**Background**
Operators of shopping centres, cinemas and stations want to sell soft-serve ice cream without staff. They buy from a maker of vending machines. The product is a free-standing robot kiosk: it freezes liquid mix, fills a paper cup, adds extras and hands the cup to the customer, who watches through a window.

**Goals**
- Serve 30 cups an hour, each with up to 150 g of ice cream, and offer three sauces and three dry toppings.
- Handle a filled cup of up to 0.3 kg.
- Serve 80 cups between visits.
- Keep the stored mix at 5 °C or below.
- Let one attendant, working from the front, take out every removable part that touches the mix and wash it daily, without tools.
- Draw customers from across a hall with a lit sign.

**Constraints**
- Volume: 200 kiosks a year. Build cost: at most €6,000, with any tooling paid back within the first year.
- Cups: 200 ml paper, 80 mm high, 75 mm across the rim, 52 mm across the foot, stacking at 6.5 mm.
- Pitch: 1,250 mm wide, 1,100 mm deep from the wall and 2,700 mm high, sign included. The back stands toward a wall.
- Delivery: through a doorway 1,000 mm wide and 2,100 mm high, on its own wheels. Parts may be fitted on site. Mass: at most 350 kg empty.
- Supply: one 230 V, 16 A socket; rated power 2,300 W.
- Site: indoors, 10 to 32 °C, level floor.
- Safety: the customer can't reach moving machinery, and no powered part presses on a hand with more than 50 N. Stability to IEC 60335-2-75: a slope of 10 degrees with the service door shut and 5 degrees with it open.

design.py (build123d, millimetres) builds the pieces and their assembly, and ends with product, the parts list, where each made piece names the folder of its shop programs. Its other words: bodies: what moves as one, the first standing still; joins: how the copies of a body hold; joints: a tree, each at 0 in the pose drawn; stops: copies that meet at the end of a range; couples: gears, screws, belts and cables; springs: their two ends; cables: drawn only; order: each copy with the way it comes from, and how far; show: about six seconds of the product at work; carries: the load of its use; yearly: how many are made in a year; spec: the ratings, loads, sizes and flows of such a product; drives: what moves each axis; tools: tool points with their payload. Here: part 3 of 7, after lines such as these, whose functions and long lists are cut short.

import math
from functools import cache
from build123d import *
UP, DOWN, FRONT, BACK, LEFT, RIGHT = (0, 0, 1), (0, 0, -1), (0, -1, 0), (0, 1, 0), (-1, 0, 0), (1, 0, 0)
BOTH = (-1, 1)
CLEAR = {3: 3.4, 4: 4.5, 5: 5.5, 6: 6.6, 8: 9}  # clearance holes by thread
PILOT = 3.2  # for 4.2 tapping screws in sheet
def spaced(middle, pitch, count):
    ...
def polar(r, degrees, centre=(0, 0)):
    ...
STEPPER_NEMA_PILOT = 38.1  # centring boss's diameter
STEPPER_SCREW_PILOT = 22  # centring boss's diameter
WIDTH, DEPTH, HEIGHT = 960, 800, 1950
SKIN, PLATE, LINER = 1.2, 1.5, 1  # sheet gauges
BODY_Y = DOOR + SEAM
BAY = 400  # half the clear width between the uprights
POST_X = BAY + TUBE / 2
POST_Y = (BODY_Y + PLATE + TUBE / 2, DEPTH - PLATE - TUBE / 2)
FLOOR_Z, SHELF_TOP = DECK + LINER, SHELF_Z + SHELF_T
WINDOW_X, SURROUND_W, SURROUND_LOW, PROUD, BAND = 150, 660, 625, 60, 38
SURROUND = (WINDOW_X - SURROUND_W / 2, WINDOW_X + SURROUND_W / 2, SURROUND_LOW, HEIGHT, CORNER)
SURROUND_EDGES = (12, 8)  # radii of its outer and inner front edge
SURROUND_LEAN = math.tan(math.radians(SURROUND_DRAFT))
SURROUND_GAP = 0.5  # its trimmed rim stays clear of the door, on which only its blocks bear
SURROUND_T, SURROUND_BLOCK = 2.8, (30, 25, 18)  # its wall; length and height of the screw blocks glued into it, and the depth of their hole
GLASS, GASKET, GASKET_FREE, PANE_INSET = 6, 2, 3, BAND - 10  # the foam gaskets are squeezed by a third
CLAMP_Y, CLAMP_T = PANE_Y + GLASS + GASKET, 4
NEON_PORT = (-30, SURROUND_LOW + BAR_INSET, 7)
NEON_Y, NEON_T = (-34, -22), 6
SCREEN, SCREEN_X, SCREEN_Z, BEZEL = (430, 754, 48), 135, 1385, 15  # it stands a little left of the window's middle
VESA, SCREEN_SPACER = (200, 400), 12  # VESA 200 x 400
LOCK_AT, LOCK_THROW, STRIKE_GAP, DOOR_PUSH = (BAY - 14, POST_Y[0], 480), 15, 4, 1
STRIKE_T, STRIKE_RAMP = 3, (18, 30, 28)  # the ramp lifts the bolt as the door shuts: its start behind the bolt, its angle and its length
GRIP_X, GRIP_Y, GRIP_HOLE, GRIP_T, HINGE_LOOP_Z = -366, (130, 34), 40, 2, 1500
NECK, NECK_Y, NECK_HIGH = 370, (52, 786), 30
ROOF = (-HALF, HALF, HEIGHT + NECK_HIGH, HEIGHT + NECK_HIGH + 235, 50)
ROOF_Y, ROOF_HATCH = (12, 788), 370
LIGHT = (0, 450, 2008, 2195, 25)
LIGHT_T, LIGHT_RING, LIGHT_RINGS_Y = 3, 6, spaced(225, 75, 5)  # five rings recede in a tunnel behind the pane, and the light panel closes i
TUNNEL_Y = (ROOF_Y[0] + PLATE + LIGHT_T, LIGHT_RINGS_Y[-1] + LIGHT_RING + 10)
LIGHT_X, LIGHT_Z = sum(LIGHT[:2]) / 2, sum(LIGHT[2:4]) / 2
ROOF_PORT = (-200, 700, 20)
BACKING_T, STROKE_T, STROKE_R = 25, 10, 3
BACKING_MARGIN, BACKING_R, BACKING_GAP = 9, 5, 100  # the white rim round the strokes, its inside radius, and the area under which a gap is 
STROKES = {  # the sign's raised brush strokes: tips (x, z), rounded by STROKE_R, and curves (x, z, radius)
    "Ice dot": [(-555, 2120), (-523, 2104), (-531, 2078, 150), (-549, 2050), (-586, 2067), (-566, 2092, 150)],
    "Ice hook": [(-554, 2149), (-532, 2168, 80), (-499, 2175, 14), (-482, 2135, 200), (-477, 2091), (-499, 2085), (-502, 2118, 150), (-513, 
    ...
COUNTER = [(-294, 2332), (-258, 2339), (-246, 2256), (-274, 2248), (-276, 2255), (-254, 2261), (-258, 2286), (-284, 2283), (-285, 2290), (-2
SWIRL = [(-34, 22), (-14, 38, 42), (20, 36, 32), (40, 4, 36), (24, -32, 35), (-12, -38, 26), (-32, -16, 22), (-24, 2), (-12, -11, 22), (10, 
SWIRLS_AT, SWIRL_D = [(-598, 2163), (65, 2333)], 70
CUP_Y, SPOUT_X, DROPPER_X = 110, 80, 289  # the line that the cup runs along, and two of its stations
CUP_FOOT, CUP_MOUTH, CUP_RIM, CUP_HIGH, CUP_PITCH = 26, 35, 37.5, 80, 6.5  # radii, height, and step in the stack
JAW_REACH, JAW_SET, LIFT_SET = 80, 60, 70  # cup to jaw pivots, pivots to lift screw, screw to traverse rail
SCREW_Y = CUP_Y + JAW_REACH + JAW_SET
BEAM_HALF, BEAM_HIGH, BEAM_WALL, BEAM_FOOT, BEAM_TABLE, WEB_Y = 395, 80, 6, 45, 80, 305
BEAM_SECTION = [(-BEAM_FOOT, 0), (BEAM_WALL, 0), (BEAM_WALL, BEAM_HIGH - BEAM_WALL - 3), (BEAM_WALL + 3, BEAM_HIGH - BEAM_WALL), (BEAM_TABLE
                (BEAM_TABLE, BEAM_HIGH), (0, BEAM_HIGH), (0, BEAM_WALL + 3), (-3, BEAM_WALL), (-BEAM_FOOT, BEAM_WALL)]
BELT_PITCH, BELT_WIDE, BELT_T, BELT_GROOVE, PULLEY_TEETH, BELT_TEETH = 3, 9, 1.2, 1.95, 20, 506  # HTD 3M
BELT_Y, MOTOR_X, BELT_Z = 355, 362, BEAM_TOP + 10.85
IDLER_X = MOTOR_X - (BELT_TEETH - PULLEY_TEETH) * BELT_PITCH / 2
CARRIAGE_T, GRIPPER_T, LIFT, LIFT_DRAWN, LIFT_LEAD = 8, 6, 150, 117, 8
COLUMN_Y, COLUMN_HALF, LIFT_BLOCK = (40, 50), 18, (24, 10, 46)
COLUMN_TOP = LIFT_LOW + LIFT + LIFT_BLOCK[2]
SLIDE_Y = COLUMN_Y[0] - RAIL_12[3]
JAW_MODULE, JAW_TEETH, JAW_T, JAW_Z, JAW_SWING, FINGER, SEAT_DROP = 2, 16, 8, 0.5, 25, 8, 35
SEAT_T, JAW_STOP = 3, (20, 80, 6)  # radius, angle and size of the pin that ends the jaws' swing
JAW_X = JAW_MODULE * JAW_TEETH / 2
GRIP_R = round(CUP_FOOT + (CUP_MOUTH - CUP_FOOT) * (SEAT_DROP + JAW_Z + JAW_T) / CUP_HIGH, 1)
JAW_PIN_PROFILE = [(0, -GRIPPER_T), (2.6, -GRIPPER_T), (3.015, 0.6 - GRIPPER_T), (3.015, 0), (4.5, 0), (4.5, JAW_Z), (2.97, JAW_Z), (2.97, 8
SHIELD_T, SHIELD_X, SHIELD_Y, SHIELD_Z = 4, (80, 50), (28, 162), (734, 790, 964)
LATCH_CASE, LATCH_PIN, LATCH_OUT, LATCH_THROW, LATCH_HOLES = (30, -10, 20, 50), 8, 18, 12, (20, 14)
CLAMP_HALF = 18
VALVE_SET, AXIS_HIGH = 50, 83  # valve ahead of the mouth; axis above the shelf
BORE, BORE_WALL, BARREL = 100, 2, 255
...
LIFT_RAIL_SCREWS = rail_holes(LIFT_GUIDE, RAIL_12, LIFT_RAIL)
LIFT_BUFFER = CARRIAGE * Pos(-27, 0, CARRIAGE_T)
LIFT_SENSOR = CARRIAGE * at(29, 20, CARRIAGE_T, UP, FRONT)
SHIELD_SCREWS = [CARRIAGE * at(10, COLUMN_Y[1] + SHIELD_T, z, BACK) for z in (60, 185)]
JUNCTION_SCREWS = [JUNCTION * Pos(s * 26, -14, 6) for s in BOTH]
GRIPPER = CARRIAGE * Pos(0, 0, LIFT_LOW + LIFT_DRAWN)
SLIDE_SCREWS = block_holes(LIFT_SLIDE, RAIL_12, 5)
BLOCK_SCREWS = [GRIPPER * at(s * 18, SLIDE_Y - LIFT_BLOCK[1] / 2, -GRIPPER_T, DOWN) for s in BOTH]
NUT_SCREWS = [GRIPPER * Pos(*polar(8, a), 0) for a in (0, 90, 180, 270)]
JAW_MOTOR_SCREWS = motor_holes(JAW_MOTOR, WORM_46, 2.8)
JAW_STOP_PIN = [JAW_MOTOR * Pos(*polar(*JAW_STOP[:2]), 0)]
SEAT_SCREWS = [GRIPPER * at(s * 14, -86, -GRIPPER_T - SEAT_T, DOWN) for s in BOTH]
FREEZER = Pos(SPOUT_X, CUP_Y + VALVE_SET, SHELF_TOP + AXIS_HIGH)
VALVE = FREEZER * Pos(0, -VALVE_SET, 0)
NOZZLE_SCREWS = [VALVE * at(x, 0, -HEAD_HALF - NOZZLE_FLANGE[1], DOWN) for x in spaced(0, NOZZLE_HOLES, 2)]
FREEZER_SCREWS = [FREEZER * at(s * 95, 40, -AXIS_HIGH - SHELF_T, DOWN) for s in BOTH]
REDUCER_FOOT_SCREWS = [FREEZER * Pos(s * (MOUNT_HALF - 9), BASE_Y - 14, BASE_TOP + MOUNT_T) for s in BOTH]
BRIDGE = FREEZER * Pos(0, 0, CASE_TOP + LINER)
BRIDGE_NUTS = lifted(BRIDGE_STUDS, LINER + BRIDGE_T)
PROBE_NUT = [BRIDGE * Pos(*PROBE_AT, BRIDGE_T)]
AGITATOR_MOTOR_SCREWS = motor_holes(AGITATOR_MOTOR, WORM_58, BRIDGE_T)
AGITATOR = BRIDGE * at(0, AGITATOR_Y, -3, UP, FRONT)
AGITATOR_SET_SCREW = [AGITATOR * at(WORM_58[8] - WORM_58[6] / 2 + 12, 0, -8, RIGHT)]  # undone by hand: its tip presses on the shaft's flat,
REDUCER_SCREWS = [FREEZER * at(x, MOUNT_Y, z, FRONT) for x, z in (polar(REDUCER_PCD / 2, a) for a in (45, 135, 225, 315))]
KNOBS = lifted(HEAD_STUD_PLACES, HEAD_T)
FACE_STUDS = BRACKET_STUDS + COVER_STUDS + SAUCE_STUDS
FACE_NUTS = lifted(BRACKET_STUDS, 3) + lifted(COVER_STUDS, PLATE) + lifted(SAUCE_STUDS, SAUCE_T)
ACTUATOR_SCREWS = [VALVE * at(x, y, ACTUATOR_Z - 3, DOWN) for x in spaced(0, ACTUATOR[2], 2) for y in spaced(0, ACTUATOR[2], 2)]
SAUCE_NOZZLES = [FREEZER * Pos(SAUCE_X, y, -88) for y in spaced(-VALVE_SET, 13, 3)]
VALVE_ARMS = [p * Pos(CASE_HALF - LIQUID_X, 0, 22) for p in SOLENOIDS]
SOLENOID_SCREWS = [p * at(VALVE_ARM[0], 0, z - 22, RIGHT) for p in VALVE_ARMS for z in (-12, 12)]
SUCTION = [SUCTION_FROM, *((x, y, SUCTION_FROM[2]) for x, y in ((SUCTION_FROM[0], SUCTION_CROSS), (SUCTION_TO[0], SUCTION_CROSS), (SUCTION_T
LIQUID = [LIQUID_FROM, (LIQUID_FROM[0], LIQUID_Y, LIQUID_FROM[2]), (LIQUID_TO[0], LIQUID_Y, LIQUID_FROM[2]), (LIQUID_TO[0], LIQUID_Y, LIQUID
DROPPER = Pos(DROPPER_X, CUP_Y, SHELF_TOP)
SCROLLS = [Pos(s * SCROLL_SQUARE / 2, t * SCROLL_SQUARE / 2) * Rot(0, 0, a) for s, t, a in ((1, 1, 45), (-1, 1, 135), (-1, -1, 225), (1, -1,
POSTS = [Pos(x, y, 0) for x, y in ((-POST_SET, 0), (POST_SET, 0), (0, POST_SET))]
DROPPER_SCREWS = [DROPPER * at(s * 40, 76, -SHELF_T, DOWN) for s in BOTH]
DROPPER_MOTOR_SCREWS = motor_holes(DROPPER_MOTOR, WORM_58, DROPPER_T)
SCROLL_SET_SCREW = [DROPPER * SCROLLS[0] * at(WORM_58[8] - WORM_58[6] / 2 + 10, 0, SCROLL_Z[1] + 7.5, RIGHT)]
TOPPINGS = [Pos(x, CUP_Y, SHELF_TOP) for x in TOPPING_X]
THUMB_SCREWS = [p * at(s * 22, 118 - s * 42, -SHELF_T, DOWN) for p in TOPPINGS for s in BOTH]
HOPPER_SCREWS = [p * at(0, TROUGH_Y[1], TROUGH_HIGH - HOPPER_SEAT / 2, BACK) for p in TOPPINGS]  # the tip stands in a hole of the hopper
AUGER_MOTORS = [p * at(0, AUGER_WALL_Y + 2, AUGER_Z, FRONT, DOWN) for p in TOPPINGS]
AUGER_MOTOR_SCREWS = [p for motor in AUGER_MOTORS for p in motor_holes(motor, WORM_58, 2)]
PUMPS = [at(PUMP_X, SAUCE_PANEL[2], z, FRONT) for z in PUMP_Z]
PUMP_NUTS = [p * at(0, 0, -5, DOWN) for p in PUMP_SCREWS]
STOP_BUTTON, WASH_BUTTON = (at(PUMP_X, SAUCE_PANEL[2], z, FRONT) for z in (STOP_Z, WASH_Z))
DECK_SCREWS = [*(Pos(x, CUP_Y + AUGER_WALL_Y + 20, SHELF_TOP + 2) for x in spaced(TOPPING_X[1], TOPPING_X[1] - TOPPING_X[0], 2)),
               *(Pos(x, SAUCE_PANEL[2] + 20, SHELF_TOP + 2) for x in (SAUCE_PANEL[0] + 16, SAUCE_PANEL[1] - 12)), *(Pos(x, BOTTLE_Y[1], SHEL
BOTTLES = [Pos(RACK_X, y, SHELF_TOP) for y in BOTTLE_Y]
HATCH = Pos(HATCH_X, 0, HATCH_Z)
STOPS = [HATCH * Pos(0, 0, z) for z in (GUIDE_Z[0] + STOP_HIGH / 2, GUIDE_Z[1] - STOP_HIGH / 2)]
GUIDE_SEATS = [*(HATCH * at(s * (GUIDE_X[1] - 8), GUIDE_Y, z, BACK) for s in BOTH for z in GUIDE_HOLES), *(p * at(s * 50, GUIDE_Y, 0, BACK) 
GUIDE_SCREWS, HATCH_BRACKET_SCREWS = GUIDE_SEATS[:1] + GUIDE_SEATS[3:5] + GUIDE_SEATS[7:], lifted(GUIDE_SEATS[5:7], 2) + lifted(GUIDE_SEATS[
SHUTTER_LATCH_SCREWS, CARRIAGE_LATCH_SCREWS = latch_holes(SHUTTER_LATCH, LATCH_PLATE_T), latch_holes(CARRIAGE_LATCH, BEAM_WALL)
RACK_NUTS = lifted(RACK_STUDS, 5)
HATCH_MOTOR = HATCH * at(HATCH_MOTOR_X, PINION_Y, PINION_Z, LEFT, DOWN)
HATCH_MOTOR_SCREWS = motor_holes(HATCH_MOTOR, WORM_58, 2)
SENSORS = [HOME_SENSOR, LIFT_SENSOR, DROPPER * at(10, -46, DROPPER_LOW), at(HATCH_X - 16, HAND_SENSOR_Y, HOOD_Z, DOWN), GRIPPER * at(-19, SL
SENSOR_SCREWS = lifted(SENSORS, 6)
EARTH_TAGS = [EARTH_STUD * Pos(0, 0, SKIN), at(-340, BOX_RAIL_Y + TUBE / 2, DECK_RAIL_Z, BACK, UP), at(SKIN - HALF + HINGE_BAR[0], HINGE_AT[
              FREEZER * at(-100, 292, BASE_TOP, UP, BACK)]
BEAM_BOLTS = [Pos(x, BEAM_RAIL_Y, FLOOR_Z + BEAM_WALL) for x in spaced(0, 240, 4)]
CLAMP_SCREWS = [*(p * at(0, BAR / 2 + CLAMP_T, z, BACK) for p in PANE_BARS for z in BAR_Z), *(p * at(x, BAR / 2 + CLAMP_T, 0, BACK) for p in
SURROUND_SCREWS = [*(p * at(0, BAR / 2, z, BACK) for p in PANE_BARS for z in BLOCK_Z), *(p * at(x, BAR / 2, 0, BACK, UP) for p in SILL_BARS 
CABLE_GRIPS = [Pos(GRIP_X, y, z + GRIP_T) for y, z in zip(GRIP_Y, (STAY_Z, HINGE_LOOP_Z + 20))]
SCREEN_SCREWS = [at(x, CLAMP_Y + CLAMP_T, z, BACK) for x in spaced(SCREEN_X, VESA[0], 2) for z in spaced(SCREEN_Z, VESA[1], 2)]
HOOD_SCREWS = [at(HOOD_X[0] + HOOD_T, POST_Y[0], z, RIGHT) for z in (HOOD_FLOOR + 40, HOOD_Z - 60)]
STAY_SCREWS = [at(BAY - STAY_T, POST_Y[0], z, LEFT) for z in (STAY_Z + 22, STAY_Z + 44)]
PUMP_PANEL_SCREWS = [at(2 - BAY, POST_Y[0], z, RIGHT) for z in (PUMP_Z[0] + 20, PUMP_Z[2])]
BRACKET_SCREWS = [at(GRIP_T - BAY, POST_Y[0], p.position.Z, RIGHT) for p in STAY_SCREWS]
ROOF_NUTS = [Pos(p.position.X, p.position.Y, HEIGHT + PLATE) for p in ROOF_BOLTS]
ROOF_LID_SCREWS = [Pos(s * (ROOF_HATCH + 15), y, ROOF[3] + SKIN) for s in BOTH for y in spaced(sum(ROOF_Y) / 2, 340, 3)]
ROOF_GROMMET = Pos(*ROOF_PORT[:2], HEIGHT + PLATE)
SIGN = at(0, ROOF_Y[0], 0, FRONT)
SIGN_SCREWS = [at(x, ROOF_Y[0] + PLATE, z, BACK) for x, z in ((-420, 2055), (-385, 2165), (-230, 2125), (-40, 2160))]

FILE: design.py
def round_window(section):
    """Leads a section, drawn in (inset from the surround's outline, y), all round the window."""
    x0, x1, z0, z1, r = SURROUND
    centres = [Vector(x, 0, z) for x, z in ((x1 - r, z1 - r), (x0 + r, z1 - r), (x0 + r, z0 + r), (x1 - r, z0 + r))]
    for k, out in enumerate(map(Vector, (RIGHT, UP, LEFT, DOWN))):
        face, side = Plane(centres[k] + out * r, x_dir=-out, z_dir=out.cross(Vector(FRONT))) * section, centres[k - 1] - centres[k]
        extrude(face, amount=side.length, dir=side.normalized())
        revolve(face, Axis(centres[k], FRONT), 90)


def surround_section(wall=0, past=0):
    """The surround's band, or the room within a wall of that thickness; past: how far it runs on behind the door's face."""
    side = lambda y: wall * math.hypot(1, SURROUND_LEAN) - y * SURROUND_LEAN
    front, (outer, inner) = wall - PROUD, SURROUND_EDGES
    return outline([(side(past), past), (side(front), front, outer - wall), (BAND - side(front), front, inner - wall), (BAND - side(past), past)])


def make_surround_face():
    with BuildPart() as face:
        round_window((surround_section(0, -SURROUND_GAP) - surround_section(SURROUND_T)).face())
        bores([Pos(NEON_PORT[0], sum(NEON_Y) / 2, SURROUND_LOW + BAND)], 5, BAND / 2)
    return face.part


def surround_block_section():
    high = SURROUND_BLOCK[1]
    half = lambda z: BAND / 2 - SURROUND_T * math.hypot(1, SURROUND_LEAN) + z * SURROUND_LEAN
    return [(-half(0), 0), (-half(-high), -high), (half(-high), -high), (half(0), 0)]


@cache
def make_surround_block():
    with BuildPart() as pad:
        prism(outline(surround_block_section()), "y", *spaced(0, SURROUND_BLOCK[0], 2))
        bores([Pos()], PILOT, SURROUND_BLOCK[2])
    return pad.part


@cache
def make_pane_gasket():
    with BuildPart() as gasket:
        prism(rounded(*SURROUND, PANE_INSET), "y", 0, GASKET_FREE)
        prism(rounded(*SURROUND, BAND), "y", 0, GASKET_FREE, CUT)
    return gasket.part


def make_pane_clamp():
    with BuildPart() as clamp:
        prism(rounded(*SURROUND, 2), "y", CLAMP_Y, CLAMP_Y + CLAMP_T)
        prism(rounded(*SURROUND, BAND), "y", CLAMP_Y, CLAMP_Y + CLAMP_T, CUT)
        prism([rounded(SURROUND[0] + 10, SURROUND[1] - 10, z - 30, z + 30) for z in spaced(SCREEN_Z, VESA[1], 2)], "y", CLAMP_Y, CLAMP_Y + CLAMP_T)  # bars for the screen
        prism(disc(*NEON_PORT), "y", CLAMP_Y, CLAMP_Y + CLAMP_T, CUT)
        bores(CLAMP_SCREWS, CLEAR[5], CLAMP_T)
        bores(lifted(SURROUND_SCREWS, CLAMP_T), 11, CLAMP_T)  # round the heads of the surround's screws
        bores(SCREEN_SCREWS, CLEAR[6], CLAMP_T)
    return clamp.part


def make_strike():
    x, y, z = LOCK_AT
    start, angle, long = STRIKE_RAMP
    knee = (y + start, z - STRIKE_GAP)
    with BuildPart() as strike:
        prism(folded([polar(long, -angle, knee), knee, (PLATE, knee[1]), (PLATE, z - 50)], STRIKE_T), "x", x - 18, POST_X)
        block(x + 12, POST_X, BODY_Y + PLATE - DOOR_PUSH, y + 50, z - 30, z, CUT)  # the shoulder meets the upright when the door is pushed home
        block(x + 8, POST_X, y + 12, y + 50, z - 30, z, CUT)
        prism(slot(x, y - 0.7, 15, 12), "z", z - 10, z, CUT)
    return strike.part


def make_cable_bracket():
    with BuildPart() as bracket:
        prism(folded([(-BAY, STAY_Z + 56), (-BAY, STAY_Z), (GRIP_X + 28, STAY_Z)], GRIP_T), "y", POST_Y[0] - 15, GRIP_Y[0] + 28)
        bores(CABLE_GRIPS[:1], GRIP_HOLE, GRIP_T)
        bores(BRACKET_SCREWS, CLEAR[5], GRIP_T)
    return bracket.part


def make_cable_tab():
    z = CABLE_GRIPS[1].position.Z
    with BuildPart() as tab:
        prism(folded([(GRIP_Y[1] + 26, z), (PLATE, z), (PLATE, z - 25)], GRIP_T), "x", GRIP_X - 26, GRIP_X + 26)
        bores(CABLE_GRIPS[1:], GRIP_HOLE, GRIP_T)
    return tab.part


# ---------------------------------------------------------------- roof box and sign
def make_neck():
    with BuildPart() as neck:
        tray(-NECK, NECK, *NECK_Y, HEIGHT, HEIGHT + NECK_HIGH, PLATE)
        bores(ROOF_NUTS, CLEAR[8], 5)
        bores([ROOF_GROMMET], ROOF_PORT[2], 5)
        prism(rounded(-240, 240, 120, 640, 30), "z", HEIGHT, HEIGHT + PLATE, CUT)
    return neck.part


def make_roof_shell():
    x0, x1, z0, z1, r = ROOF
    with BuildPart() as shell:
        prism(folded([(-ROOF_HATCH, z1), (x0, z1), (x0, z0), (x1, z0), (x1, z1), (ROOF_HATCH, z1)], SKIN, r - SKIN), "y", *ROOF_Y)
        prism(rounded(40 - NECK, NECK - 40, NECK_Y[0] + 40, NECK_Y[1] - 40, 20), "z", z0, z0 + SKIN, CUT)  # open to the neck
        bores(ROOF_LID_SCREWS, PILOT, 5)
    return shell.part


def roof_end(y):
    prism(rounded(*ROOF, SKIN), "y", y, y + PLATE)
    block(0.2 - ROOF_HATCH, ROOF_HATCH - 0.2, y, y + PLATE, ROOF[3] - 5, ROOF[3])


def make_roof_front():
    with BuildPart() as face:
        roof_end(ROOF_Y[0])
        prism(rounded(*LIGHT), "y", ROOF_Y[0], ROOF_Y[0] + PLATE, CUT)
        bores(SIGN_SCREWS, CLEAR[6], PLATE)
    return face.part


def make_roof_back():
    with BuildPart() as face:
        roof_end(ROOF_Y[1] - PLATE)
    return face.part


def make_roof_lid():
    with BuildPart() as lid:
        prism(rounded(-ROOF_HATCH - 30, ROOF_HATCH + 30, *ROOF_Y, 3), "z", ROOF[3], ROOF[3] + SKIN)
        bores(ROOF_LID_SCREWS, 4.5, SKIN)
    return lid.part


def make_light_pane():
    with BuildPart() as pane:
        prism(rounded(*LIGHT, -8), "y", TUNNEL_Y[0] - LIGHT_T, TUNNEL_Y[0])
    return pane.part


@cache
def make_light_tunnel():
    x0, x1, z0, z1, r = LIGHT
    with BuildPart() as half:
        prism(half_hoop(x0 - LIGHT_T, x1 + LIGHT_T, z0 - LIGHT_T, z1 + LIGHT_T, r + LIGHT_T, LIGHT_T, LIGHT_X), "y", *TUNNEL_Y)
    return half.part


@cache
def make_light_ring():
    return band(rounded(*LIGHT), rounded(*LIGHT, LIGHT_RING), 0, LIGHT_RING)


def brushed(corners, tip=STROKE_R):
    return outline([(*corner, tip)[:3] for corner in corners])


def make_sign_backing():
    reach = BACKING_MARGIN + BACKING_R
    with BuildSketch() as halo:  # grown until the strokes run together, then taken back, which rounds the inside corners
        for corners in STROKES.values():
            add(Face(brushed(corners).outer_wire().offset_2d(reach)))
        with Locations(*SWIRLS_AT):
            Circle(SWIRL_D / 2 + reach)
    with BuildPart() as backing:
        prism(Face(halo.face().outer_wire().offset_2d(-BACKING_R)), "z", 0, BACKING_T)
        prism([Face(gap.offset_2d(BACKING_R)) for gap in halo.face().inner_wires() if Face(gap).area > BACKING_GAP], "z", 0, BACKING_T, CUT)
        bores(lifted(seen_from(SIGN, SIGN_SCREWS), -PLATE), 6, 21)
    return backing.part


def stroke(corners, slit=None):
    with BuildPart() as piece:
        prism(brushed(corners), "z", 0, STROKE_T)
        if slit:
            prism(brushed(slit, 2.5), "z", 0, STROKE_T, CUT)
    return piece.part


def make_ice_dot():
    return stroke(STROKES["Ice dot"])


def make_ice_hook():
    return stroke(STROKES["Ice hook"])


def make_ice_stem():
    return stroke(STROKES["Ice stem"])


def make_ice_tick():
    return stroke(STROKES["Ice tick"])


def make_ice_sweep():
    return stroke(STROKES["Ice sweep"])


def make_cream_hook():
    return stroke(STROKES["Cream hook"])


def make_cream_body():
    return stroke(STROKES["Cream body"], COUNTER)


def make_drip_upper():
    return stroke(STROKES["Drip upper"])


def make_drip_lower():
    return stroke(STROKES["Drip lower"])


def make_tree_left():
    return stroke(STROKES["Tree left"])


def make_tree_right():
    return stroke(STROKES["Tree right"])


def make_long_stroke():
    return stroke(STROKES["Long stroke"])


def make_short_stroke():
    return stroke(STROKES["Short stroke"])


@cache
def make_swirl():
    return stroke(SWIRL)

# ---------------------------------------------------------------- cup handler
def make_beam():
    with BuildPart() as beam:
        prism(outline(BEAM_SECTION), "x", -BEAM_HALF, BEAM_HALF)
        bores(seen_from(BEAM, BEAM_BOLTS), CLEAR[6], BEAM_WALL)
        bores(seen_from(BEAM, TRAVERSE_RAIL_SCREWS + SENSOR_SCREWS[:1]), 3, 16)
        bores(seen_from(BEAM, END_BUFFERS), 4, 10)
        bores(seen_from(BEAM, TRAVERSE_MOTOR_SCREWS), 5, 12)
        bores(seen_from(BEAM, CARRIAGE_LATCH_SCREWS), CLEAR[4], BEAM_WALL)
        bores(lifted(seen_from(BEAM, [CARRIAGE_LATCH]), BEAM_WALL), LATCH_PIN + 0.5, BEAM_WALL)
        prism([disc(MOTOR_X, BELT_Y - WEB_Y, STEPPER_NEMA_PILOT + 0.1), slot(IDLER_X, BELT_Y - WEB_Y, 11.5, 5.5)], "z", BEAM_HIGH - BEAM_WALL, BEAM_HIGH, CUT)  # the slot tensions the belt
    return beam.part


def make_carriage_plate():
    with BuildPart() as plate:
        prism(rounded(-35, 35, -24, 134, 6), "z", 0, CARRIAGE_T)
        bores([Pos(0, 0, CARRIAGE_T)], STEPPER_SCREW_PILOT + 0.2, CARRIAGE_T)
        bores(seen_from(CARRIAGE, LIFT_MOTOR_SCREWS), CLEAR[3], CARRIAGE_T)
        sunk_bores(seen_from(CARRIAGE, CARRIAGE_SCREWS + CLAMP_BOLTS), 3, 5)
        bores(seen_from(CARRIAGE, COLUMN_SCREWS), CLEAR[5], CARRIAGE_T)
        bores(seen_from(CARRIAGE, [LIFT_BUFFER, *JUNCTION_SCREWS]), 4, 15)
        bores(seen_from(CARRIAGE, [LIFT_SENSOR]), 3, CARRIAGE_T)
    return plate.part


def make_belt_clamp():
    y, inside = BELT_Y - SCREW_Y, pulley_od(PULLEY_TEETH) / 2
    with BuildPart() as clamp:
        prism(rounded(-CLAMP_HALF, CLAMP_HALF, y - 16, y + 4, 2), "z", -14, 0)
        prism([rounded(-CLAMP_HALF, CLAMP_HALF, y - inside - BELT_T, y - inside), *(disc(x, y - inside + 0.3, BELT_GROOVE) for x in spaced(0, BELT_PITCH, 11))],
              "z", BELT_Z - BELT_WIDE / 2 - 0.2 - CARRIAGE.position.Z, 0, CUT)  # the grooves take the belt's teeth
        bores(lifted(seen_from(CARRIAGE, CLAMP_BOLTS), -4.5), 4, 6)
    return clamp.part


def make_column():
    with BuildPart() as column:
        block(-COLUMN_HALF, COLUMN_HALF, *COLUMN_Y, CARRIAGE_T, COLUMN_TOP)
        bores(seen_from(CARRIAGE, LIFT_RAIL_SCREWS), 3, 14)
        bores(seen_from(CARRIAGE, COLUMN_SCREWS), 5, CARRIAGE_T + 16)
        bores(seen_from(CARRIAGE, CAP_SCREWS), 4, 16)
        bores(seen_from(CARRIAGE, SHIELD_SCREWS), 5, 14)
    return column.part


def make_column_cap():
    with BuildPart() as cap:
        prism(rounded(-COLUMN_HALF, COLUMN_HALF, SLIDE_Y - LIFT_BLOCK[1], COLUMN_Y[1] + 2, 3), "z", COLUMN_TOP, COLUMN_TOP + 4)
        bores(seen_from(CARRIAGE, CAP_SCREWS), CLEAR[4], 4)
    return cap.part


def make_shield():
    (wide, narrow), (front, step), (low, middle, high) = SHIELD_X, (y - SCREW_Y for y in SHIELD_Y), (z - CARRIAGE.position.Z for z in SHIELD_Z)
    with BuildPart() as shield:
        prism(folded([(-COLUMN_HALF, COLUMN_Y[1]), (narrow, COLUMN_Y[1]), (narrow, step), (wide, step), (wide, front)], SHIELD_T), "z", low, high)
        prism(rounded(step + 30, 100, low - 10, middle, 4), "x", -COLUMN_HALF, wide, CUT)  # over the carriage and its cables
        bores(seen_from(CARRIAGE, SHIELD_SCREWS), CLEAR[5], SHIELD_T)
    return shield.part


def make_lift_block():
    with BuildPart() as body:
        block(-LIFT_BLOCK[0], LIFT_BLOCK[0], SLIDE_Y - LIFT_BLOCK[1], SLIDE_Y, 0, LIFT_BLOCK[2])
        sunk_bores(seen_from(GRIPPER, SLIDE_SCREWS), 3, 6)
        bores(seen_from(GRIPPER, BLOCK_SCREWS), 4, GRIPPER_T + 14)
        bores(seen_from(GRIPPER, SENSORS[4:]), 3, LIFT_BLOCK[1])
    return body.part


def make_gripper_plate():
    with BuildPart() as plate:
        prism(outline([(-24, -95, 5), (24, -95, 5), (35, -75, 10), (35, SLIDE_Y, 5), (-35, SLIDE_Y, 5), (-35, -75, 10)]), "z", -GRIPPER_T, 0)
        bores([Pos()], 10.4, GRIPPER_T)
        bores([Pos(JAW_X, -JAW_SET)], 11, GRIPPER_T)
        bores([Pos(-JAW_X, -JAW_SET)], 6, GRIPPER_T)  # reamed for the jaw pin
        bores(lifted(seen_from(GRIPPER, JAW_STOP_PIN), GRIPPER_T), JAW_STOP[2], GRIPPER_T)
        bores(seen_from(GRIPPER, NUT_SCREWS), CLEAR[3], GRIPPER_T)
        sunk_bores(seen_from(GRIPPER, JAW_MOTOR_SCREWS), 3, 4)
        bores(seen_from(GRIPPER, BLOCK_SCREWS), CLEAR[4], GRIPPER_T)
        bores(seen_from(GRIPPER, SEAT_SCREWS), 4, 10)
    return plate.part


def jaw(side):
    """Hub, toothed sector, arm and curved finger; side is 1 on the right."""
    cup = (-side * JAW_X, -JAW_REACH)
    rim = lambda r, a: polar(r, 90 - side * a, cup)
    step = 360 / JAW_TEETH
    prism(disc(0, 0, JAW_MODULE * (JAW_TEETH - 2.5)), "z", 0, JAW_T)
    prism(toothed(JAW_MODULE, JAW_TEETH, 0.15, *((range(-3, 2), 180) if side > 0 else (range(-1, 4), -step / 2))), "z", 0, JAW_T)
    prism(outline([(-side * 5, -8), (side * 11, -6), rim(GRIP_R + FINGER - 1, 62), rim(GRIP_R + 2, 36)]), "z", 0, JAW_T)
    a, b, mid = 25, 150, GRIP_R + FINGER / 2
    prism(Face(Wire([Edge.make_three_point_arc(rim(GRIP_R, a), rim(GRIP_R, 90), rim(GRIP_R, b)), Edge.make_three_point_arc(rim(GRIP_R, b), rim(mid, b + 6.5), rim(GRIP_R + FINGER, b)),
                     Edge.make_three_point_arc(rim(GRIP_R + FINGER, b), rim(GRIP_R + FINGER, 90), rim(GRIP_R + FINGER, a)),
                     Edge.make_three_point_arc(rim(GRIP_R + FINGER, a), rim(mid, a - 6.5), rim(GRIP_R, a))])), "z", 0, JAW_T)
    bores([Pos(0, 0, JAW_T)], 6.05, JAW_T)


def make_right_jaw():
    r, shut, pin = JAW_STOP
    middle = shut - JAW_SWING / 2
    with BuildPart() as piece:
        prism(outline([(0, 0), (*polar(r + 7, middle - 33), 4), (*polar(r + 11, middle), 20), (*polar(r + 7, middle + 33), 4)]), "z", 0, JAW_T)
        jaw(1)
        with BuildSketch():
            SlotArc(Edge.make_three_point_arc(*(polar(r, a) for a in (shut, middle, shut - JAW_SWING))), pin + 0.3)
        extrude(amount=JAW_T, mode=CUT)
        bores([at(16, 0, JAW_T / 2, RIGHT)], 4, 16)
    return piece.part


def make_left_jaw():
    with BuildPart() as piece:
        jaw(-1)
    return piece.part


def make_jaw_pin():
    with BuildPart() as pin:
        turned(JAW_PIN_PROFILE)
    return pin.part


def make_cup_seat():
    y, z = -JAW_SET - JAW_REACH, -SEAT_DROP
    with BuildPart() as seat:
        prism(folded([(-79, -GRIPPER_T), (-100, -GRIPPER_T), (-100, z), (y, z)], SEAT_T, 4), "x", -CUP_FOOT - 2, CUP_FOOT + 2)
        prism(rounded(-CUP_FOOT - 2, CUP_FOOT + 2, y - CUP_FOOT - 2, y + CUP_FOOT + 2, CUP_FOOT + 2), "z", z - SEAT_T, z)
        bores(seen_from(GRIPPER, SEAT_SCREWS), CLEAR[4], SEAT_T)
    return seat.part


# ---------------------------------------------------------------- freezer
def make_freezer_base():
    with BuildPart() as base:
        prism(outline([(-CASE_HALF, 0), (CASE_HALF, 0), (CASE_HALF, BASE_Y, 10), (-CASE_HALF, BASE_Y, 10)]), "z", -AXIS_HIGH, BASE_TOP)
        bores(seen_from(FREEZER, FREEZER_SCREWS), 6, 10)
        bores(seen_from(FREEZER, REDUCER_FOOT_SCREWS), CLEAR[6], MOUNT_T + BASE_T)
        prism([disc(*hole) for hole in FOAM_HOLES], "z", -AXIS_HIGH, BASE_TOP, CUT)
        bores(seen_from(FREEZER, EARTH_TAGS[3:]), 5, BASE_T)
    return base.part


def make_freezer_face():
    with BuildPart() as face:
        block(-CASE_HALF, CASE_HALF, 0, FACE_T, BASE_TOP, CASE_TOP)
        prism(disc(0, 0, BORE + 2 * BORE_WALL + 0.2), "y", 0, FACE_T, CUT)
        bores(seen_from(FREEZER, FACE_STUDS), 5.3, FACE_T)
    return face.part


def make_barrel():
    with BuildPart() as tube:
        prism(disc(0, 0, BORE + 2 * BORE_WALL), "y", 0, BARREL)
        prism(disc(0, 0, BORE), "y", 0, BARREL, CUT)
        bores([Pos(0, FEED_Y, BORE)], FEED_D + 0.2, BORE)
    return tube.part


def make_jacket():
    with BuildPart() as tube:
        prism(disc(0, 0, JACKET), "y", *JACKET_Y)
        prism(disc(0, 0, JACKET - 2 * JACKET_WALL), "y", *JACKET_Y, CUT)
        bores([Pos(0, OUTLET_Y, 0) * Rot(0, -OUTLET_ANGLE, 0) * at(JACKET, 0, 0, RIGHT)], SUCTION_D + 0.2, JACKET)
        bores([at(JACKET, INLET_Y, 0, RIGHT)], LIQUID_D + 0.2, JACKET)
    return tube.part


def make_guide_wire():
    with BuildPart() as wire:
        with BuildLine() as path:
            Helix(GUIDE_LEAD, GUIDE_LEAD, GUIDE_R)
        with BuildSketch(Plane.XZ.shift_origin((GUIDE_R, 0, 0))):
            Circle(GUIDE_WIRE / 2)
        turn = sweep(path=path.line, is_frenet=True)
        for k in range(1, GUIDE_TURNS):
            add(turn.moved(Pos(0, 0, k * GUIDE_LEAD)))
    return wire.part


@cache
def make_jacket_ring():
    return sleeve(JACKET - 2 * JACKET_WALL - 0.2, BORE + 2 * BORE_WALL + 0.2, RING_T)


def make_rear_cap():
    with BuildPart() as cap:
        turned(CAP_PROFILE)
        bores([at(0, 30, LEAK_Y - BARREL, BACK)], 6, 30)  # lets out what passes the seal
        bores([Pos(0, -BARREL_PROBE[2], 8)], BARREL_PROBE[0] + 0.1, 8)
    return cap.part


def make_feed_tube():
    return sleeve(FEED_D, FEED_D - 3, TANK_FLOOR + LINER - BORE / 2)


def make_air_tube():
    with BuildPart() as tube:
        turned(AIR_TUBE_PROFILE)
        bores([at(0, -10, 36, FRONT)], 4, 10)  # meters the mix; the air comes down from the open top
    return tube.part


@cache
def make_tank_half():
    long = (TANK_Y[1] - TANK_Y[0]) / 2
    with BuildPart() as half:
        prism(half_hoop(-TANK_HALF, TANK_HALF, -long, long, TANK_R, LINER, 0), "z", TANK_FLOOR + LINER, CASE_TOP)
    return half.part


def make_tank_floor():
    with BuildPart() as floor:
        prism(rounded(-TANK_HALF, TANK_HALF, *TANK_Y, TANK_R), "z", TANK_FLOOR, TANK_FLOOR + LINER)
        prism(disc(0, FEED_Y, FEED_D + 0.2), "z", TANK_FLOOR, TANK_FLOOR + LINER, CUT)
    return floor.part


def make_tank_deck():
    with BuildPart() as deck:
        prism(rounded(-CASE_HALF, CASE_HALF, 0, CASE_Y, 2), "z", CASE_TOP, CASE_TOP + LINER)
        prism(rounded(-TANK_HALF, TANK_HALF, *TANK_Y, TANK_R, LINER), "z", CASE_TOP, CASE_TOP + LINER, CUT)
        bores(seen_from(FREEZER, BRIDGE_NUTS), 5.3, 5)
    return deck.part


def make_tank_lid():
    with BuildPart() as lid:
        tray(-CASE_HALF - 2.5, CASE_HALF + 2.5, -2.5, CASE_Y, CASE_TOP + 2 * LINER, CASE_TOP - 14, LINER)
        block(-CASE_HALF - 5, CASE_HALF + 5, BRIDGE_Y - 0.2, CASE_Y, CASE_TOP - 14, CASE_TOP + 5, CUT)
    return lid.part


def make_tank_bridge():
    with BuildPart() as bridge:
        prism(rounded(-CASE_HALF, CASE_HALF, BRIDGE_Y, CASE_Y, 2), "z", 0, BRIDGE_T)
        bores(seen_from(BRIDGE, BRIDGE_NUTS), CLEAR[5], BRIDGE_T)
        bores(seen_from(BRIDGE, PROBE_NUT), 8.2, BRIDGE_T)
        bores(seen_from(BRIDGE, AGITATOR_MOTOR_SCREWS), CLEAR[4], BRIDGE_T)
        bores([Pos(0, AGITATOR_Y, BRIDGE_T)], 14, BRIDGE_T)
    return bridge.part


def make_agitator_hub():
    with BuildPart() as hub:
        turned(AGITATOR_HUB_PROFILE)
        bores(lifted(seen_from(AGITATOR, AGITATOR_SET_SCREW), 1), 4, 14)
    return hub.part


def make_paddle():
    top = (AGITATOR.position - FREEZER.position).Z + AGITATOR_HUB_PROFILE[4][1]
    with BuildPart() as paddle:
        prism([rounded(-PADDLE_STEM, PADDLE_STEM, PADDLE_BLADES[0][1] - 10, top), *(rounded(-PADDLE_HALF, PADDLE_HALF, *blade, 10) for blade in PADDLE_BLADES)], "y", -PADDLE_T / 2, PADDLE_T / 2)
    return paddle.part


def make_casing():
    with BuildPart() as casing:
        prism(folded([(CASE_HALF, FACE_T), (CASE_HALF, CASE_Y), (-CASE_HALF, CASE_Y)], LINER), "z", BASE_TOP, CASE_TOP)
        prism([disc(0, 0, 50.6), disc(0, BARREL_PROBE[2], 9), disc(RETURN_X, RETURN_Z, SUCTION_D + 1), disc(RETURN_X, COIL_LOW, 9), *(disc(LIQUID_X, z, LIQUID_D + 1) for z in (0, COIL_TOP))],
              "y", CASE_Y - LINER, CASE_Y, CUT)
    return casing.part


def make_casing_side():
    with BuildPart() as side:
        block(-CASE_HALF, LINER - CASE_HALF, FACE_T, CASE_Y - LINER, BASE_TOP, CASE_TOP)
    return side.part


@cache
def make_valve_arm():
    t, web, flange, long = VALVE_ARM
    with BuildPart() as arm:
        prism(folded([(0, -web / 2), (0, web / 2), (flange, web / 2)][::-1], t), "z", -long, 0)
        bores(seen_from(VALVE_ARMS[0], SOLENOID_SCREWS[:2]), CLEAR[4], t)
    return arm.part


def make_tank_coil():
    return piped(COIL, LIQUID_D, PIPE_WALL, COIL_R)


def make_tank_feed():
    return piped(TANK_FEED, LIQUID_D, PIPE_WALL, LIQUID_R)


def make_tank_return():
    return sleeve(LIQUID_D, LIQUID_D - 2 * PIPE_WALL, COIL_LOW - REGULATOR_DROP - RETURN_Z - TEE_HALF)


def make_outlet_stub():
    return piped(OUTLET_STUB, SUCTION_D, PIPE_WALL, SUCTION_R)


def make_inlet_stub():
    return piped(INLET_STUB, LIQUID_D, PIPE_WALL, LIQUID_R)


def make_suction_line():
    return piped(SUCTION, SUCTION_D, PIPE_WALL, SUCTION_R)


def make_liquid_line():
    return piped(LIQUID, LIQUID_D, PIPE_WALL, LIQUID_R)


def make_reducer_mount():
    back = MOUNT_Y + MOUNT_T
    with BuildPart() as mount:  # its two bores, cut in one set-up, put the reducer's spigot in line with the rear cap's
        prism(folded([(MOUNT_Y, 58), (MOUNT_Y, BASE_TOP), (BASE_Y, BASE_TOP)], MOUNT_T, 8), "x", -MOUNT_HALF, MOUNT_HALF)
        prism(disc(0, 0, CAP_SEAT), "y", MOUNT_Y, back, CUT)
        prism(disc(0, 0, REDUCER_SEAT), "y", back - MOUNT_RECESS, back, CUT)
        bores(seen_from(FREEZER, REDUCER_SCREWS), CLEAR[8], MOUNT_T)
        bores(seen_from(FREEZER, REDUCER_FOOT_SCREWS), CLEAR[6], MOUNT_T)
    return mount.part


def make_drip_pan():
    with BuildPart() as pan:  # under the leak hole
        Box(*DRIP_PAN, align=STANDING)
        prism(slot(0, 0, DRIP_PAN[0] - 6, DRIP_PAN[1] - 6), "z", 3, DRIP_PAN[2], CUT)
    return pan.part


def make_drive_shaft():
    with BuildPart() as shaft:
        turned(DRIVE_PROFILE)
        block(-20, 20, -TANG / 2 - 0.1, TANG / 2 + 0.1, TANG_Y[0] - 2, TANG_Y[1] + 0.5, CUT)
        prism(slot(0, REDUCER_Y, KEY[0], KEY[2]), "x", 8.5, 13, CUT)  # keyway to DIN 6885
    return shaft.part


def make_beater_shaft():
    with BuildPart() as shaft:
        turned(SHAFT_PROFILE)
        for s in BOTH:
            block(-11, 11, s * TANG / 2, s * 11, TANG_Y[0] - 4, TANG_Y[1], CUT)
    return shaft.part


@cache
def make_spider():
    half, floor = BLADE_T / 2 + 0.15, BLADE_NOTCH - BLADE_GIVE
    with BuildPart() as spider:
        prism(disc(0, 0, 34), "z", -SPIDER_T / 2, SPIDER_T / 2)
        prism(rounded(0, HELIX_R, -5, 5) & disc(0, 0, 2 * HELIX_R - HELIX_D), "z", -SPIDER_T / 2, SPIDER_T / 2)
        for a in (120, 240):
            prism(Rot(0, 0, a) * outline([(0, -9), (PRONGS[1], -9, 2), (PRONGS[1], -half), (floor, -half), (floor, half), (PRONGS[0], half), (PRONGS[0], 9, 2), (0, 9)]), "z", -SPIDER_T / 2, SPIDER_T / 2)
            prism(Rot(0, 0, a) * rounded(BLADE_SPRING_SEAT, BLADE_SPRING_SEAT + 4, *spaced(0, BLADE_SPRING[4] + 0.6, 2)), "z", -SPIDER_T / 2, SPIDER_T / 2, CUT)
        prism(disc(0, 0, 20.2), "z", -SPIDER_T / 2, SPIDER_T / 2, CUT)
    return spider.part


def make_helix():
    with BuildPart() as rod:
        with BuildLine() as path:
            Helix(3 * SPIDER_STEP, 3 * SPIDER_STEP, HELIX_R)
        with BuildSketch(Plane.XZ.shift_origin((HELIX_R, 0, 0))):
            Circle(HELIX_D / 2)
        sweep(path=path.line, is_frenet=True)
    return rod.part


@cache
def make_blade():
    with BuildPart() as blade:
        prism(outline(BLADE_SECTION), "z", -BLADE_LONG / 2, BLADE_LONG / 2)
        for z in spaced(0, SPIDER_STEP, 2):
            block(0, BLADE_NOTCH, -BLADE_T, BLADE_T, z - SPIDER_T / 2 - 0.5, z + SPIDER_T / 2 + 0.5, CUT)
    return blade.part


@cache
def make_blade_spring():
    wide, t, long, r, tongue = BLADE_SPRING
    foot, crown = BLADE_SPRING_SEAT, BLADE_ROOT - t + 0.6
    with BuildPart() as spring:  # its tongues lie in the windows of two spiders, its shoulders between them, and its crown presses under the blade
        prism(folded([(foot, long / 2), (foot, BLADE_SPRING_BOW), (crown, 0), (foot, -BLADE_SPRING_BOW), (foot, -long / 2)], t, r), "y", -wide / 2, wide / 2)
        for y in BOTH:
            for z in BOTH:
                block(0, crown, y * tongue / 2, y * wide, z * (SPIDER_STEP - SPIDER_T - 1) / 2, z * long, CUT)
    return spring.part


def make_head():
    mean = sum(HEAD_RING)
    with BuildPart() as head:
        prism(rounded(-HEAD_HALF, HEAD_HALF, -HEAD_HALF, HEAD_HALF, 15), "y", -HEAD_T, 0)
        block(-HEAD_RIB, HEAD_RIB, -HEAD_DEEP, -HEAD_T, -HEAD_HALF, HEAD_HALF)
        prism(disc(0, 0, mean + HEAD_GROOVE[0]) - disc(0, 0, mean - HEAD_GROOVE[0]), "y", -HEAD_GROOVE[1], 0, CUT)
        with Locations(at(0, 0, 0, BACK)):  # the spigot centres the beater's front bush in the cylinder
            Cylinder(BORE / 2 - 0.1, HEAD_SPIGOT - 1, align=STANDING)
        with Locations(at(0, HEAD_SPIGOT - 1, 0, BACK)):
            Cone(BORE / 2 - 0.1, BORE / 2 - 0.68, 1, align=STANDING)
        bores([at(0, HEAD_SPIGOT, 0, BACK)], 18, 18)  # seat of the bush
        bores([at(0, HEAD_SPIGOT, PORT_Z, BACK)], PORT_D, VALVE_SET + HEAD_SPIGOT)
        bores([Pos(0, -VALVE_SET, HEAD_HALF)], VALVE_D, 2 * HEAD_HALF)
        with Locations(*(at(0, -VALVE_SET, s * HEAD_HALF, (0, 0, s)) for s in BOTH)):
            Cone(VALVE_D / 2, VALVE_D / 2 + LEAD_IN[0], LEAD_IN[1], align=HANGING, mode=CUT)
        bores(seen_from(FREEZER, NOZZLE_SCREWS), 5, NOZZLE_FLANGE[1] + 16)
        bores(seen_from(FREEZER, KNOBS), 10, HEAD_T)
    return head.part


def make_piston():
    with BuildPart() as piston:
        turned(PISTON_PROFILE)
        prism(slot(0, PISTON_PROFILE[-1][1], FORK[0], 2 * FORK[1]), "y", -VALVE_D, VALVE_D, CUT)
        bores([at(15, 0, PIN_Z, RIGHT)], 5, 30)
    return piston.part


def make_nozzle():
    with BuildPart() as nozzle:
        turned(NOZZLE_PROFILE)
        bores(seen_from(VALVE, NOZZLE_SCREWS), CLEAR[5], NOZZLE_FLANGE[1])
    return nozzle.part


def make_valve_bracket():
    with BuildPart() as bracket:
        prism(folded([(-VALVE_SET - 26, ACTUATOR_Z - 3), (0, ACTUATOR_Z - 3), (0, ACTUATOR_Z + 50)], 3), "x", -46, 46)
        bores([Pos(0, -VALVE_SET, ACTUATOR_Z)], 16, 3)
        bores(seen_from(FREEZER, ACTUATOR_SCREWS), CLEAR[4], 3)
        bores(seen_from(FREEZER, FACE_NUTS[:2]), CLEAR[5], 3)
    return bracket.part


def make_valve_cover():
    half, deep, low, high = COVER
    with BuildPart() as cover:
        prism(folded([(half + 24, 0), (half - PLATE, 0), (half - PLATE, PLATE - deep), (PLATE - half, PLATE - deep), (PLATE - half, 0), (-half - 24, 0)], PLATE), "z", low, high)
        bores(seen_from(FREEZER, FACE_NUTS[2:4]), CLEAR[5], PLATE)
    return cover.part


def make_sauce_bracket():
    with BuildPart() as bracket:
        prism(folded([(-VALVE_SET - 24, -62), (0, -62), (0, 12)], SAUCE_T, 5), "x", SAUCE_X - 13, SAUCE_X + 13)
        bores(lifted(seen_from(FREEZER, SAUCE_NOZZLES), 30), SAUCE_D + 0.2, 5)
        bores(seen_from(FREEZER, FACE_NUTS[4:]), CLEAR[5], SAUCE_T)
    return bracket.part


@cache
def make_sauce_nozzle():
    return sleeve(SAUCE_D, SAUCE_D - 2, 50)


# ---------------------------------------------------------------- cup dropper
def make_dropper_base():
    with BuildPart() as plate:
        prism(rounded(-POST_SET - 8, POST_SET + 8, -72, 86, 14), "z", 0, DROPPER_LOW)
        prism(slot(0, TENSIONER_Y + TENSIONER_SLIDE / 2 - 1, 6, TENSIONER_SLIDE + CLEAR[5]), "z", 0, DROPPER_LOW, CUT)
        bores([Pos(0, 0, DROPPER_LOW)], 2 * CUP_RIM + 5, DROPPER_LOW)
        bores(lifted(SCROLLS, DROPPER_LOW), 10, DROPPER_LOW)
        bores(lifted(POSTS, DROPPER_LOW), CLEAR[5], DROPPER_LOW)
        bores(seen_from(DROPPER, DROPPER_SCREWS), 5, 12)
        bores(seen_from(DROPPER, SENSORS[2:3]), 3, DROPPER_LOW)
    return plate.part


def make_dropper_top():
    top, edge = DROPPER_TOP + DROPPER_T, POST_SET + 9
    with BuildPart() as plate:
        prism(outline([(-edge, -58, 14), (edge, -58, 14), (edge, 30, 20), (92, 58, 8), (58, 92, 8), (30, edge, 20), (-edge, edge, 14)]), "z", DROPPER_TOP, top)
        bores([Pos(0, 0, top)], MAGAZINE[1], DROPPER_T)
        bores([Pos(0, 0, top)], MAGAZINE[0] + 0.4, MAGAZINE_SEAT)
        bores(lifted(SCROLLS[:1], top), 14, DROPPER_T)
        bores(lifted(SCROLLS[1:], top), 8, DROPPER_T)  # reamed for the pins
        bores(lifted(POSTS, top), CLEAR[5], DROPPER_T)
        bores(seen_from(DROPPER, DROPPER_MOTOR_SCREWS), CLEAR[4], DROPPER_T)
    return plate.part


@cache
def make_dropper_post():
    with BuildPart() as post:
        turned(POST_PROFILE)
    return post.part

@cache
def make_scroll():
    with BuildPart() as scroll:  # its thread is thicker than the gap between two rims, and so wedges the lowest cup off
        turned(SCROLL_PROFILE)
        screw_groove(SCROLL_ROOT, SCROLL_D, SCROLL_GROOVE, SCROLL_LEAD, SCROLL_START, SCROLL_TURNS)
        for angle, z in zip(SCROLL_FLATS, (SCROLL_EXIT, SCROLL_Z[1] - SCROLL_FLAT_DEEP)):
            prism(Rot(0, 0, angle) * rounded(SCROLL_FLAT_R, SCROLL_D, -20, 20), "z", z, z + SCROLL_FLAT_DEEP, CUT)
        bores([at(*polar(*SCROLL_MARK[:2]), SCROLL_Z[0], DOWN)], *SCROLL_MARK[2:])
        bores(seen_from(DROPPER * SCROLLS[0], lifted(SCROLL_SET_SCREW, 1)), 4, SCROLL_HUB / 2 + 1)
    return scroll.part


def make_magazine():
    return sleeve(*MAGAZINE)


def make_magazine_stay():
    with BuildPart() as stay:
        prism(folded([(DROPPER_X - 54, STAY_Z), (BAY, STAY_Z), (BAY, STAY_Z + 56)], STAY_T, 4), "y", CUP_Y - 54, CUP_Y + 54)
        bores([Pos(DROPPER_X, CUP_Y, STAY_Z + STAY_T)], MAGAZINE[0] + 1.5, STAY_T)
        bores(STAY_SCREWS, CLEAR[5], STAY_T)
    return stay.part


# ---------------------------------------------------------------- toppings and sauces
def hopper_section(inset):
    return rounded(-HOPPER[0] / 2, HOPPER[0] / 2, *spaced(HOPPER_Y, HOPPER[1], 2), 6, inset)


@cache
def make_auger_housing():
    with BuildPart() as housing:
        block(-TROUGH_HALF, TROUGH_HALF, *TROUGH_Y, 0, TROUGH_HIGH)
        prism(disc(0, AUGER_Z, AUGER_D + 0.5), "y", AUGER_FLIGHT[0] - 1, TROUGH_Y[1], CUT)
        prism(disc(0, AUGER_Z, 10.2), "y", TROUGH_Y[0], 0, CUT)
        with Locations(at(0, TROUGH_Y[1], AUGER_Z, BACK)):
            Cone(AUGER_D / 2 + 0.25, AUGER_D / 2 + 0.25 + AUGER_LEAD_IN[0], AUGER_LEAD_IN[1], align=HANGING, mode=CUT)
        prism(hopper_section(-0.15), "z", TROUGH_HIGH - HOPPER_SEAT, TROUGH_HIGH, CUT)
        prism(rounded(-14, 14, *spaced(HOPPER_Y, HOPPER[1] - 2 * HOPPER[2], 2), 7), "z", AUGER_Z, TROUGH_HIGH, CUT)
        bores([at(0, 2, 0, DOWN)], OUTLET_D, AUGER_Z - 6)
        bores(seen_from(TOPPINGS[0], THUMB_SCREWS[:2]), 5, 18)
        bores(seen_from(TOPPINGS[0], HOPPER_SCREWS[:1]), 5, 25)
    return housing.part


@cache
def make_auger():
    with BuildPart() as auger:
        turned(AUGER_PROFILE)
        screw_groove(AUGER_ROOT + 0.4, AUGER_D, AUGER_GROOVE, AUGER_LEAD, AUGER_START, 12)
        for z in AUGER_SLOTS:
            block(AUGER_SLOT_R, AUGER_D, -AUGER_D, AUGER_D, *spaced(z, AUGER_SLOT_WIDE, 2), CUT)
        bores([at(14, 0, AUGER_HUB - 7, RIGHT)], 4, 14)
    return auger.part


@cache
def make_hopper():
    z = TROUGH_HIGH - HOPPER_SEAT
    with BuildPart() as hopper:
        prism(hopper_section(0), "z", z, z + HOPPER[3])
        prism(hopper_section(HOPPER[2]), "z", z, z + HOPPER[3], CUT)
        bores(seen_from(TOPPINGS[0], HOPPER_SCREWS[:1]), CLEAR[5], 25)
    return hopper.part


@cache
def make_hopper_lid():
    z = TROUGH_HIGH - HOPPER_SEAT + HOPPER[3]
    with BuildPart() as lid:
        prism(hopper_section(-2), "z", z, z + 4)
        prism(hopper_section(HOPPER[2] + 0.4), "z", z - 4, z)
    return lid.part


def make_auger_bracket():
    y = CUP_Y + AUGER_WALL_Y
    with BuildPart() as bracket:
        prism(folded([(y, SHELF_TOP + 74), (y, SHELF_TOP), (y + 32, SHELF_TOP)], 2), "x", TOPPING_X[0] - 26, TOPPING_X[2] + 26)
        bores(lifted(AUGER_MOTORS, 2), 14, 2)
        bores(AUGER_MOTOR_SCREWS, CLEAR[4], 2)
        bores(DECK_SCREWS[:2], CLEAR[5], 2)
    return bracket.part


def make_pump_panel():
    x0, x1, y, top = SAUCE_PANEL
    with BuildPart() as panel:
        prism(folded([(y, top), (y, SHELF_TOP), (y + 32, SHELF_TOP)], 2), "x", x0, x1)
        prism(folded([(x0 + 6, y + 2), (-BAY, y + 2), (-BAY, POST_Y[0] - 15)], 2), "z", PUMP_Z[0], top)
        bores(PUMP_PANEL_SCREWS, CLEAR[5], 2)
        bores(PUMPS, 33, 2)
        bores(PUMP_NUTS, 4.2, 2)
        bores([STOP_BUTTON, WASH_BUTTON], 22.3, 2)
        bores(DECK_SCREWS[2:4], CLEAR[5], 2)
    return panel.part


def make_bottle_rack():
    top, half = SHELF_TOP + RACK_HIGH, 48
    with BuildPart() as rack:
        prism(Pos(RACK_X, 0) * folded([(-half - 21, SHELF_TOP), (-half, SHELF_TOP), (-half, top), (half, top), (half, SHELF_TOP), (half + 21, SHELF_TOP)], PLATE), "y", BOTTLE_Y[0] - 45, BOTTLE_Y[2] + 45)
        bores(lifted(BOTTLES, RACK_HIGH + PLATE), BOTTLE[0] + 1, PLATE)
        bores(DECK_SCREWS[4:], CLEAR[5], PLATE)
    return rack.part


# ---------------------------------------------------------------- pickup hatch
def make_shutter():
    with BuildPart() as shutter:
        prism(rounded(-SHUTTER_HALF, SHUTTER_HALF, *SHUTTER_Z, 4), "y", SHUTTER_Y, RACK_FOOT)
        prism(disc(*LATCH_AT, LATCH_PIN + 2), "y", SHUTTER_Y, RACK_FOOT, CUT)
    return shutter.part


def make_hatch_frame():
    with BuildPart() as frame:
        prism(rounded(-GUIDE_X[1], GUIDE_X[1], *GUIDE_Z, 3), "y", PLATE, GUIDE_FOOT)
        prism(rounded(-GUIDE_X[0], GUIDE_X[0], SHUTTER_Z[0], GUIDE_Z[1] - STOP_HIGH, 2), "y", PLATE, GUIDE_FOOT, CUT)
        bores(seen_from(HATCH, GUIDE_SEATS), 5, GUIDE_Y)
    return frame.part


def make_hatch_lining():
    with BuildPart() as lining:
        prism(rounded(0.5 - GUIDE_X[0], GUIDE_X[0] - 0.5, SHUTTER_Z[0] + 0.5, HATCH_HIGH + 12, 2), "y", PLATE, PLATE + 8)
        prism(outline(HATCH_OPENING), "y", PLATE, PLATE + 8, CUT)
    return lining.part


def shutter_guide(side):
    prism(outline([(side * x, y) for x, y in GUIDE_SECTION]), "z", *GUIDE_Z)
    bores([at(side * (GUIDE_X[1] - 8), GUIDE_Y, z, BACK) for z in GUIDE_HOLES], CLEAR[5], GUIDE_Y)


def make_left_guide():
    with BuildPart() as guide:
        shutter_guide(-1)
    return guide.part


def make_right_guide():
    with BuildPart() as guide:
        shutter_guide(1)
    return guide.part


@cache
def make_shutter_stop():
    with BuildPart() as stop:
        block(0.5 - GUIDE_X[0], GUIDE_X[0] - 0.5, GUIDE_FOOT, GUIDE_Y, -STOP_HIGH / 2, STOP_HIGH / 2)
        bores(seen_from(STOPS[0], GUIDE_SEATS[8:10]), CLEAR[5], GUIDE_Y)
    return stop.part


def make_rack():
    pitch, lean = math.pi * RACK_MODULE, math.tan(math.radians(20))
    width = lambda y: pitch / 4 + 0.08 + (y - RACK_LINE) * lean
    root, top = RACK_LINE - 1.25 * RACK_MODULE, RACK_LINE + 2 * RACK_MODULE
    with BuildPart() as rack:
        prism(outline(RACK_SECTION), "z", *RACK_Z)
        prism([outline([(root, z - width(root)), (top, z - width(top)), (top, z + width(top)), (root, z + width(root))]) for z in (PINION_Z + k * pitch for k in range(-56, 4))], "x", 24, 37, CUT)
        bores(seen_from(HATCH, RACK_NUTS), CLEAR[5], 5)
    return rack.part


def make_pinion():
    with BuildPart() as pinion:
        prism(disc(0, 0, RACK_MODULE * (PINION_TEETH - 2.5)), "z", 0, PINION_WIDE)
        prism(toothed(RACK_MODULE, PINION_TEETH, 0.15), "z", 0, PINION_WIDE)
        bores([Pos(0, 0, PINION_WIDE)], 2 * PINION_PROFILE[0][0], PINION_WIDE)
    return pinion.part


def make_clutch_hub():
    with BuildPart() as hub:
        turned(CLUTCH_PROFILE)
        block(CLUTCH_FLAT, 7, -7, 7, CLUTCH_FLAT_FROM, CLUTCH_END, CUT)
        bores([at(16, 0, 9, RIGHT)], 4, 16)
    return hub.part


def make_clutch_washer():
    with BuildPart() as washer:
        prism(disc(0, 0, 30), "z", 0, CLUTCH_WASHER)
        prism(disc(0, 0, 12.3) & rounded(-7, CLUTCH_FLAT + 0.15, -7, 7), "z", 0, CLUTCH_WASHER, CUT)
    return washer.part


def make_clutch_spring():
    return sleeve(SPRING_D, SPRING_D - 2 * SPRING_WIRE, SPRING_FITTED)


@cache
def make_clutch_lining():
    return sleeve(30, 12.3, CLUTCH_LINING)


def make_hatch_bracket():
    x = HATCH_MOTOR_X - 2
    with BuildPart() as bracket:
        prism(folded([(x, PINION_Y + 23), (x, GUIDE_Y), (GUIDE_X[1] + 2, GUIDE_Y)], 2), "z", PINION_Z - 22, PINION_Z + 48)
        bores(lifted(seen_from(HATCH, [HATCH_MOTOR]), 2), 14, 2)
        bores(seen_from(HATCH, HATCH_MOTOR_SCREWS), CLEAR[4], 2)
        bores(seen_from(HATCH, HATCH_BRACKET_SCREWS), CLEAR[5], 2)
    return bracket.part


def make_bolt_plate():
    with BuildPart() as plate:
        prism(rounded(-GUIDE_X[1] - 2, LATCH_AT[0] + 20, GUIDE_HOLES[1] - 10, GUIDE_HOLES[2] + 10, 4), "y", GUIDE_Y, GUIDE_Y + LATCH_PLATE_T)
        prism(disc(*LATCH_AT, LATCH_PIN + 0.5), "y", GUIDE_Y, GUIDE_Y + LATCH_PLATE_T, CUT)
        bores(seen_from(HATCH, HATCH_BRACKET_SCREWS[2:]), CLEAR[5], LATCH_PLATE_T)
        bores(seen_from(HATCH, SHUTTER_LATCH_SCREWS), CLEAR[4], LATCH_PLATE_T)
    return plate.part


def make_hood():
    left, step, right = HOOD_X
    with BuildPart() as hood:
        prism(folded([(right, HOOD_FLOOR), (left + HOOD_T, HOOD_FLOOR), (left + HOOD_T, HOOD_Z), (step, HOOD_Z), (step, HOOD_STEP), (right, HOOD_STEP)], HOOD_T), "y", *HOOD_Y)
        prism([slot(x, CUP_Y, 5, 70) for x in spaced(HATCH_X, 14, 9)], "z", HOOD_FLOOR - HOOD_T, HOOD_FLOOR, CUT)  # drips fall through into the trough
        bores(HOOD_SCREWS, CLEAR[5], HOOD_T)
        bores(SENSORS[3:4], 3, HOOD_T)
    return hood.part


def make_hood_back():
    y = HOOD_Y[1]
    with BuildPart() as back:
        prism(rounded(HOOD_X[0], HOOD_BACK_RIGHT, HOOD_FLOOR - HOOD_T, HOOD_Z + HOOD_T, 4), "y", y, y + HOOD_T)
        prism([rounded(HOOD_SLOT[0], 0, *HOOD_SLOT[1:], 4), slot(HOOD_NOTCH_X, HOOD_Z + 4, 5, 20)], "y", y, y + HOOD_T, CUT)
    return back.part
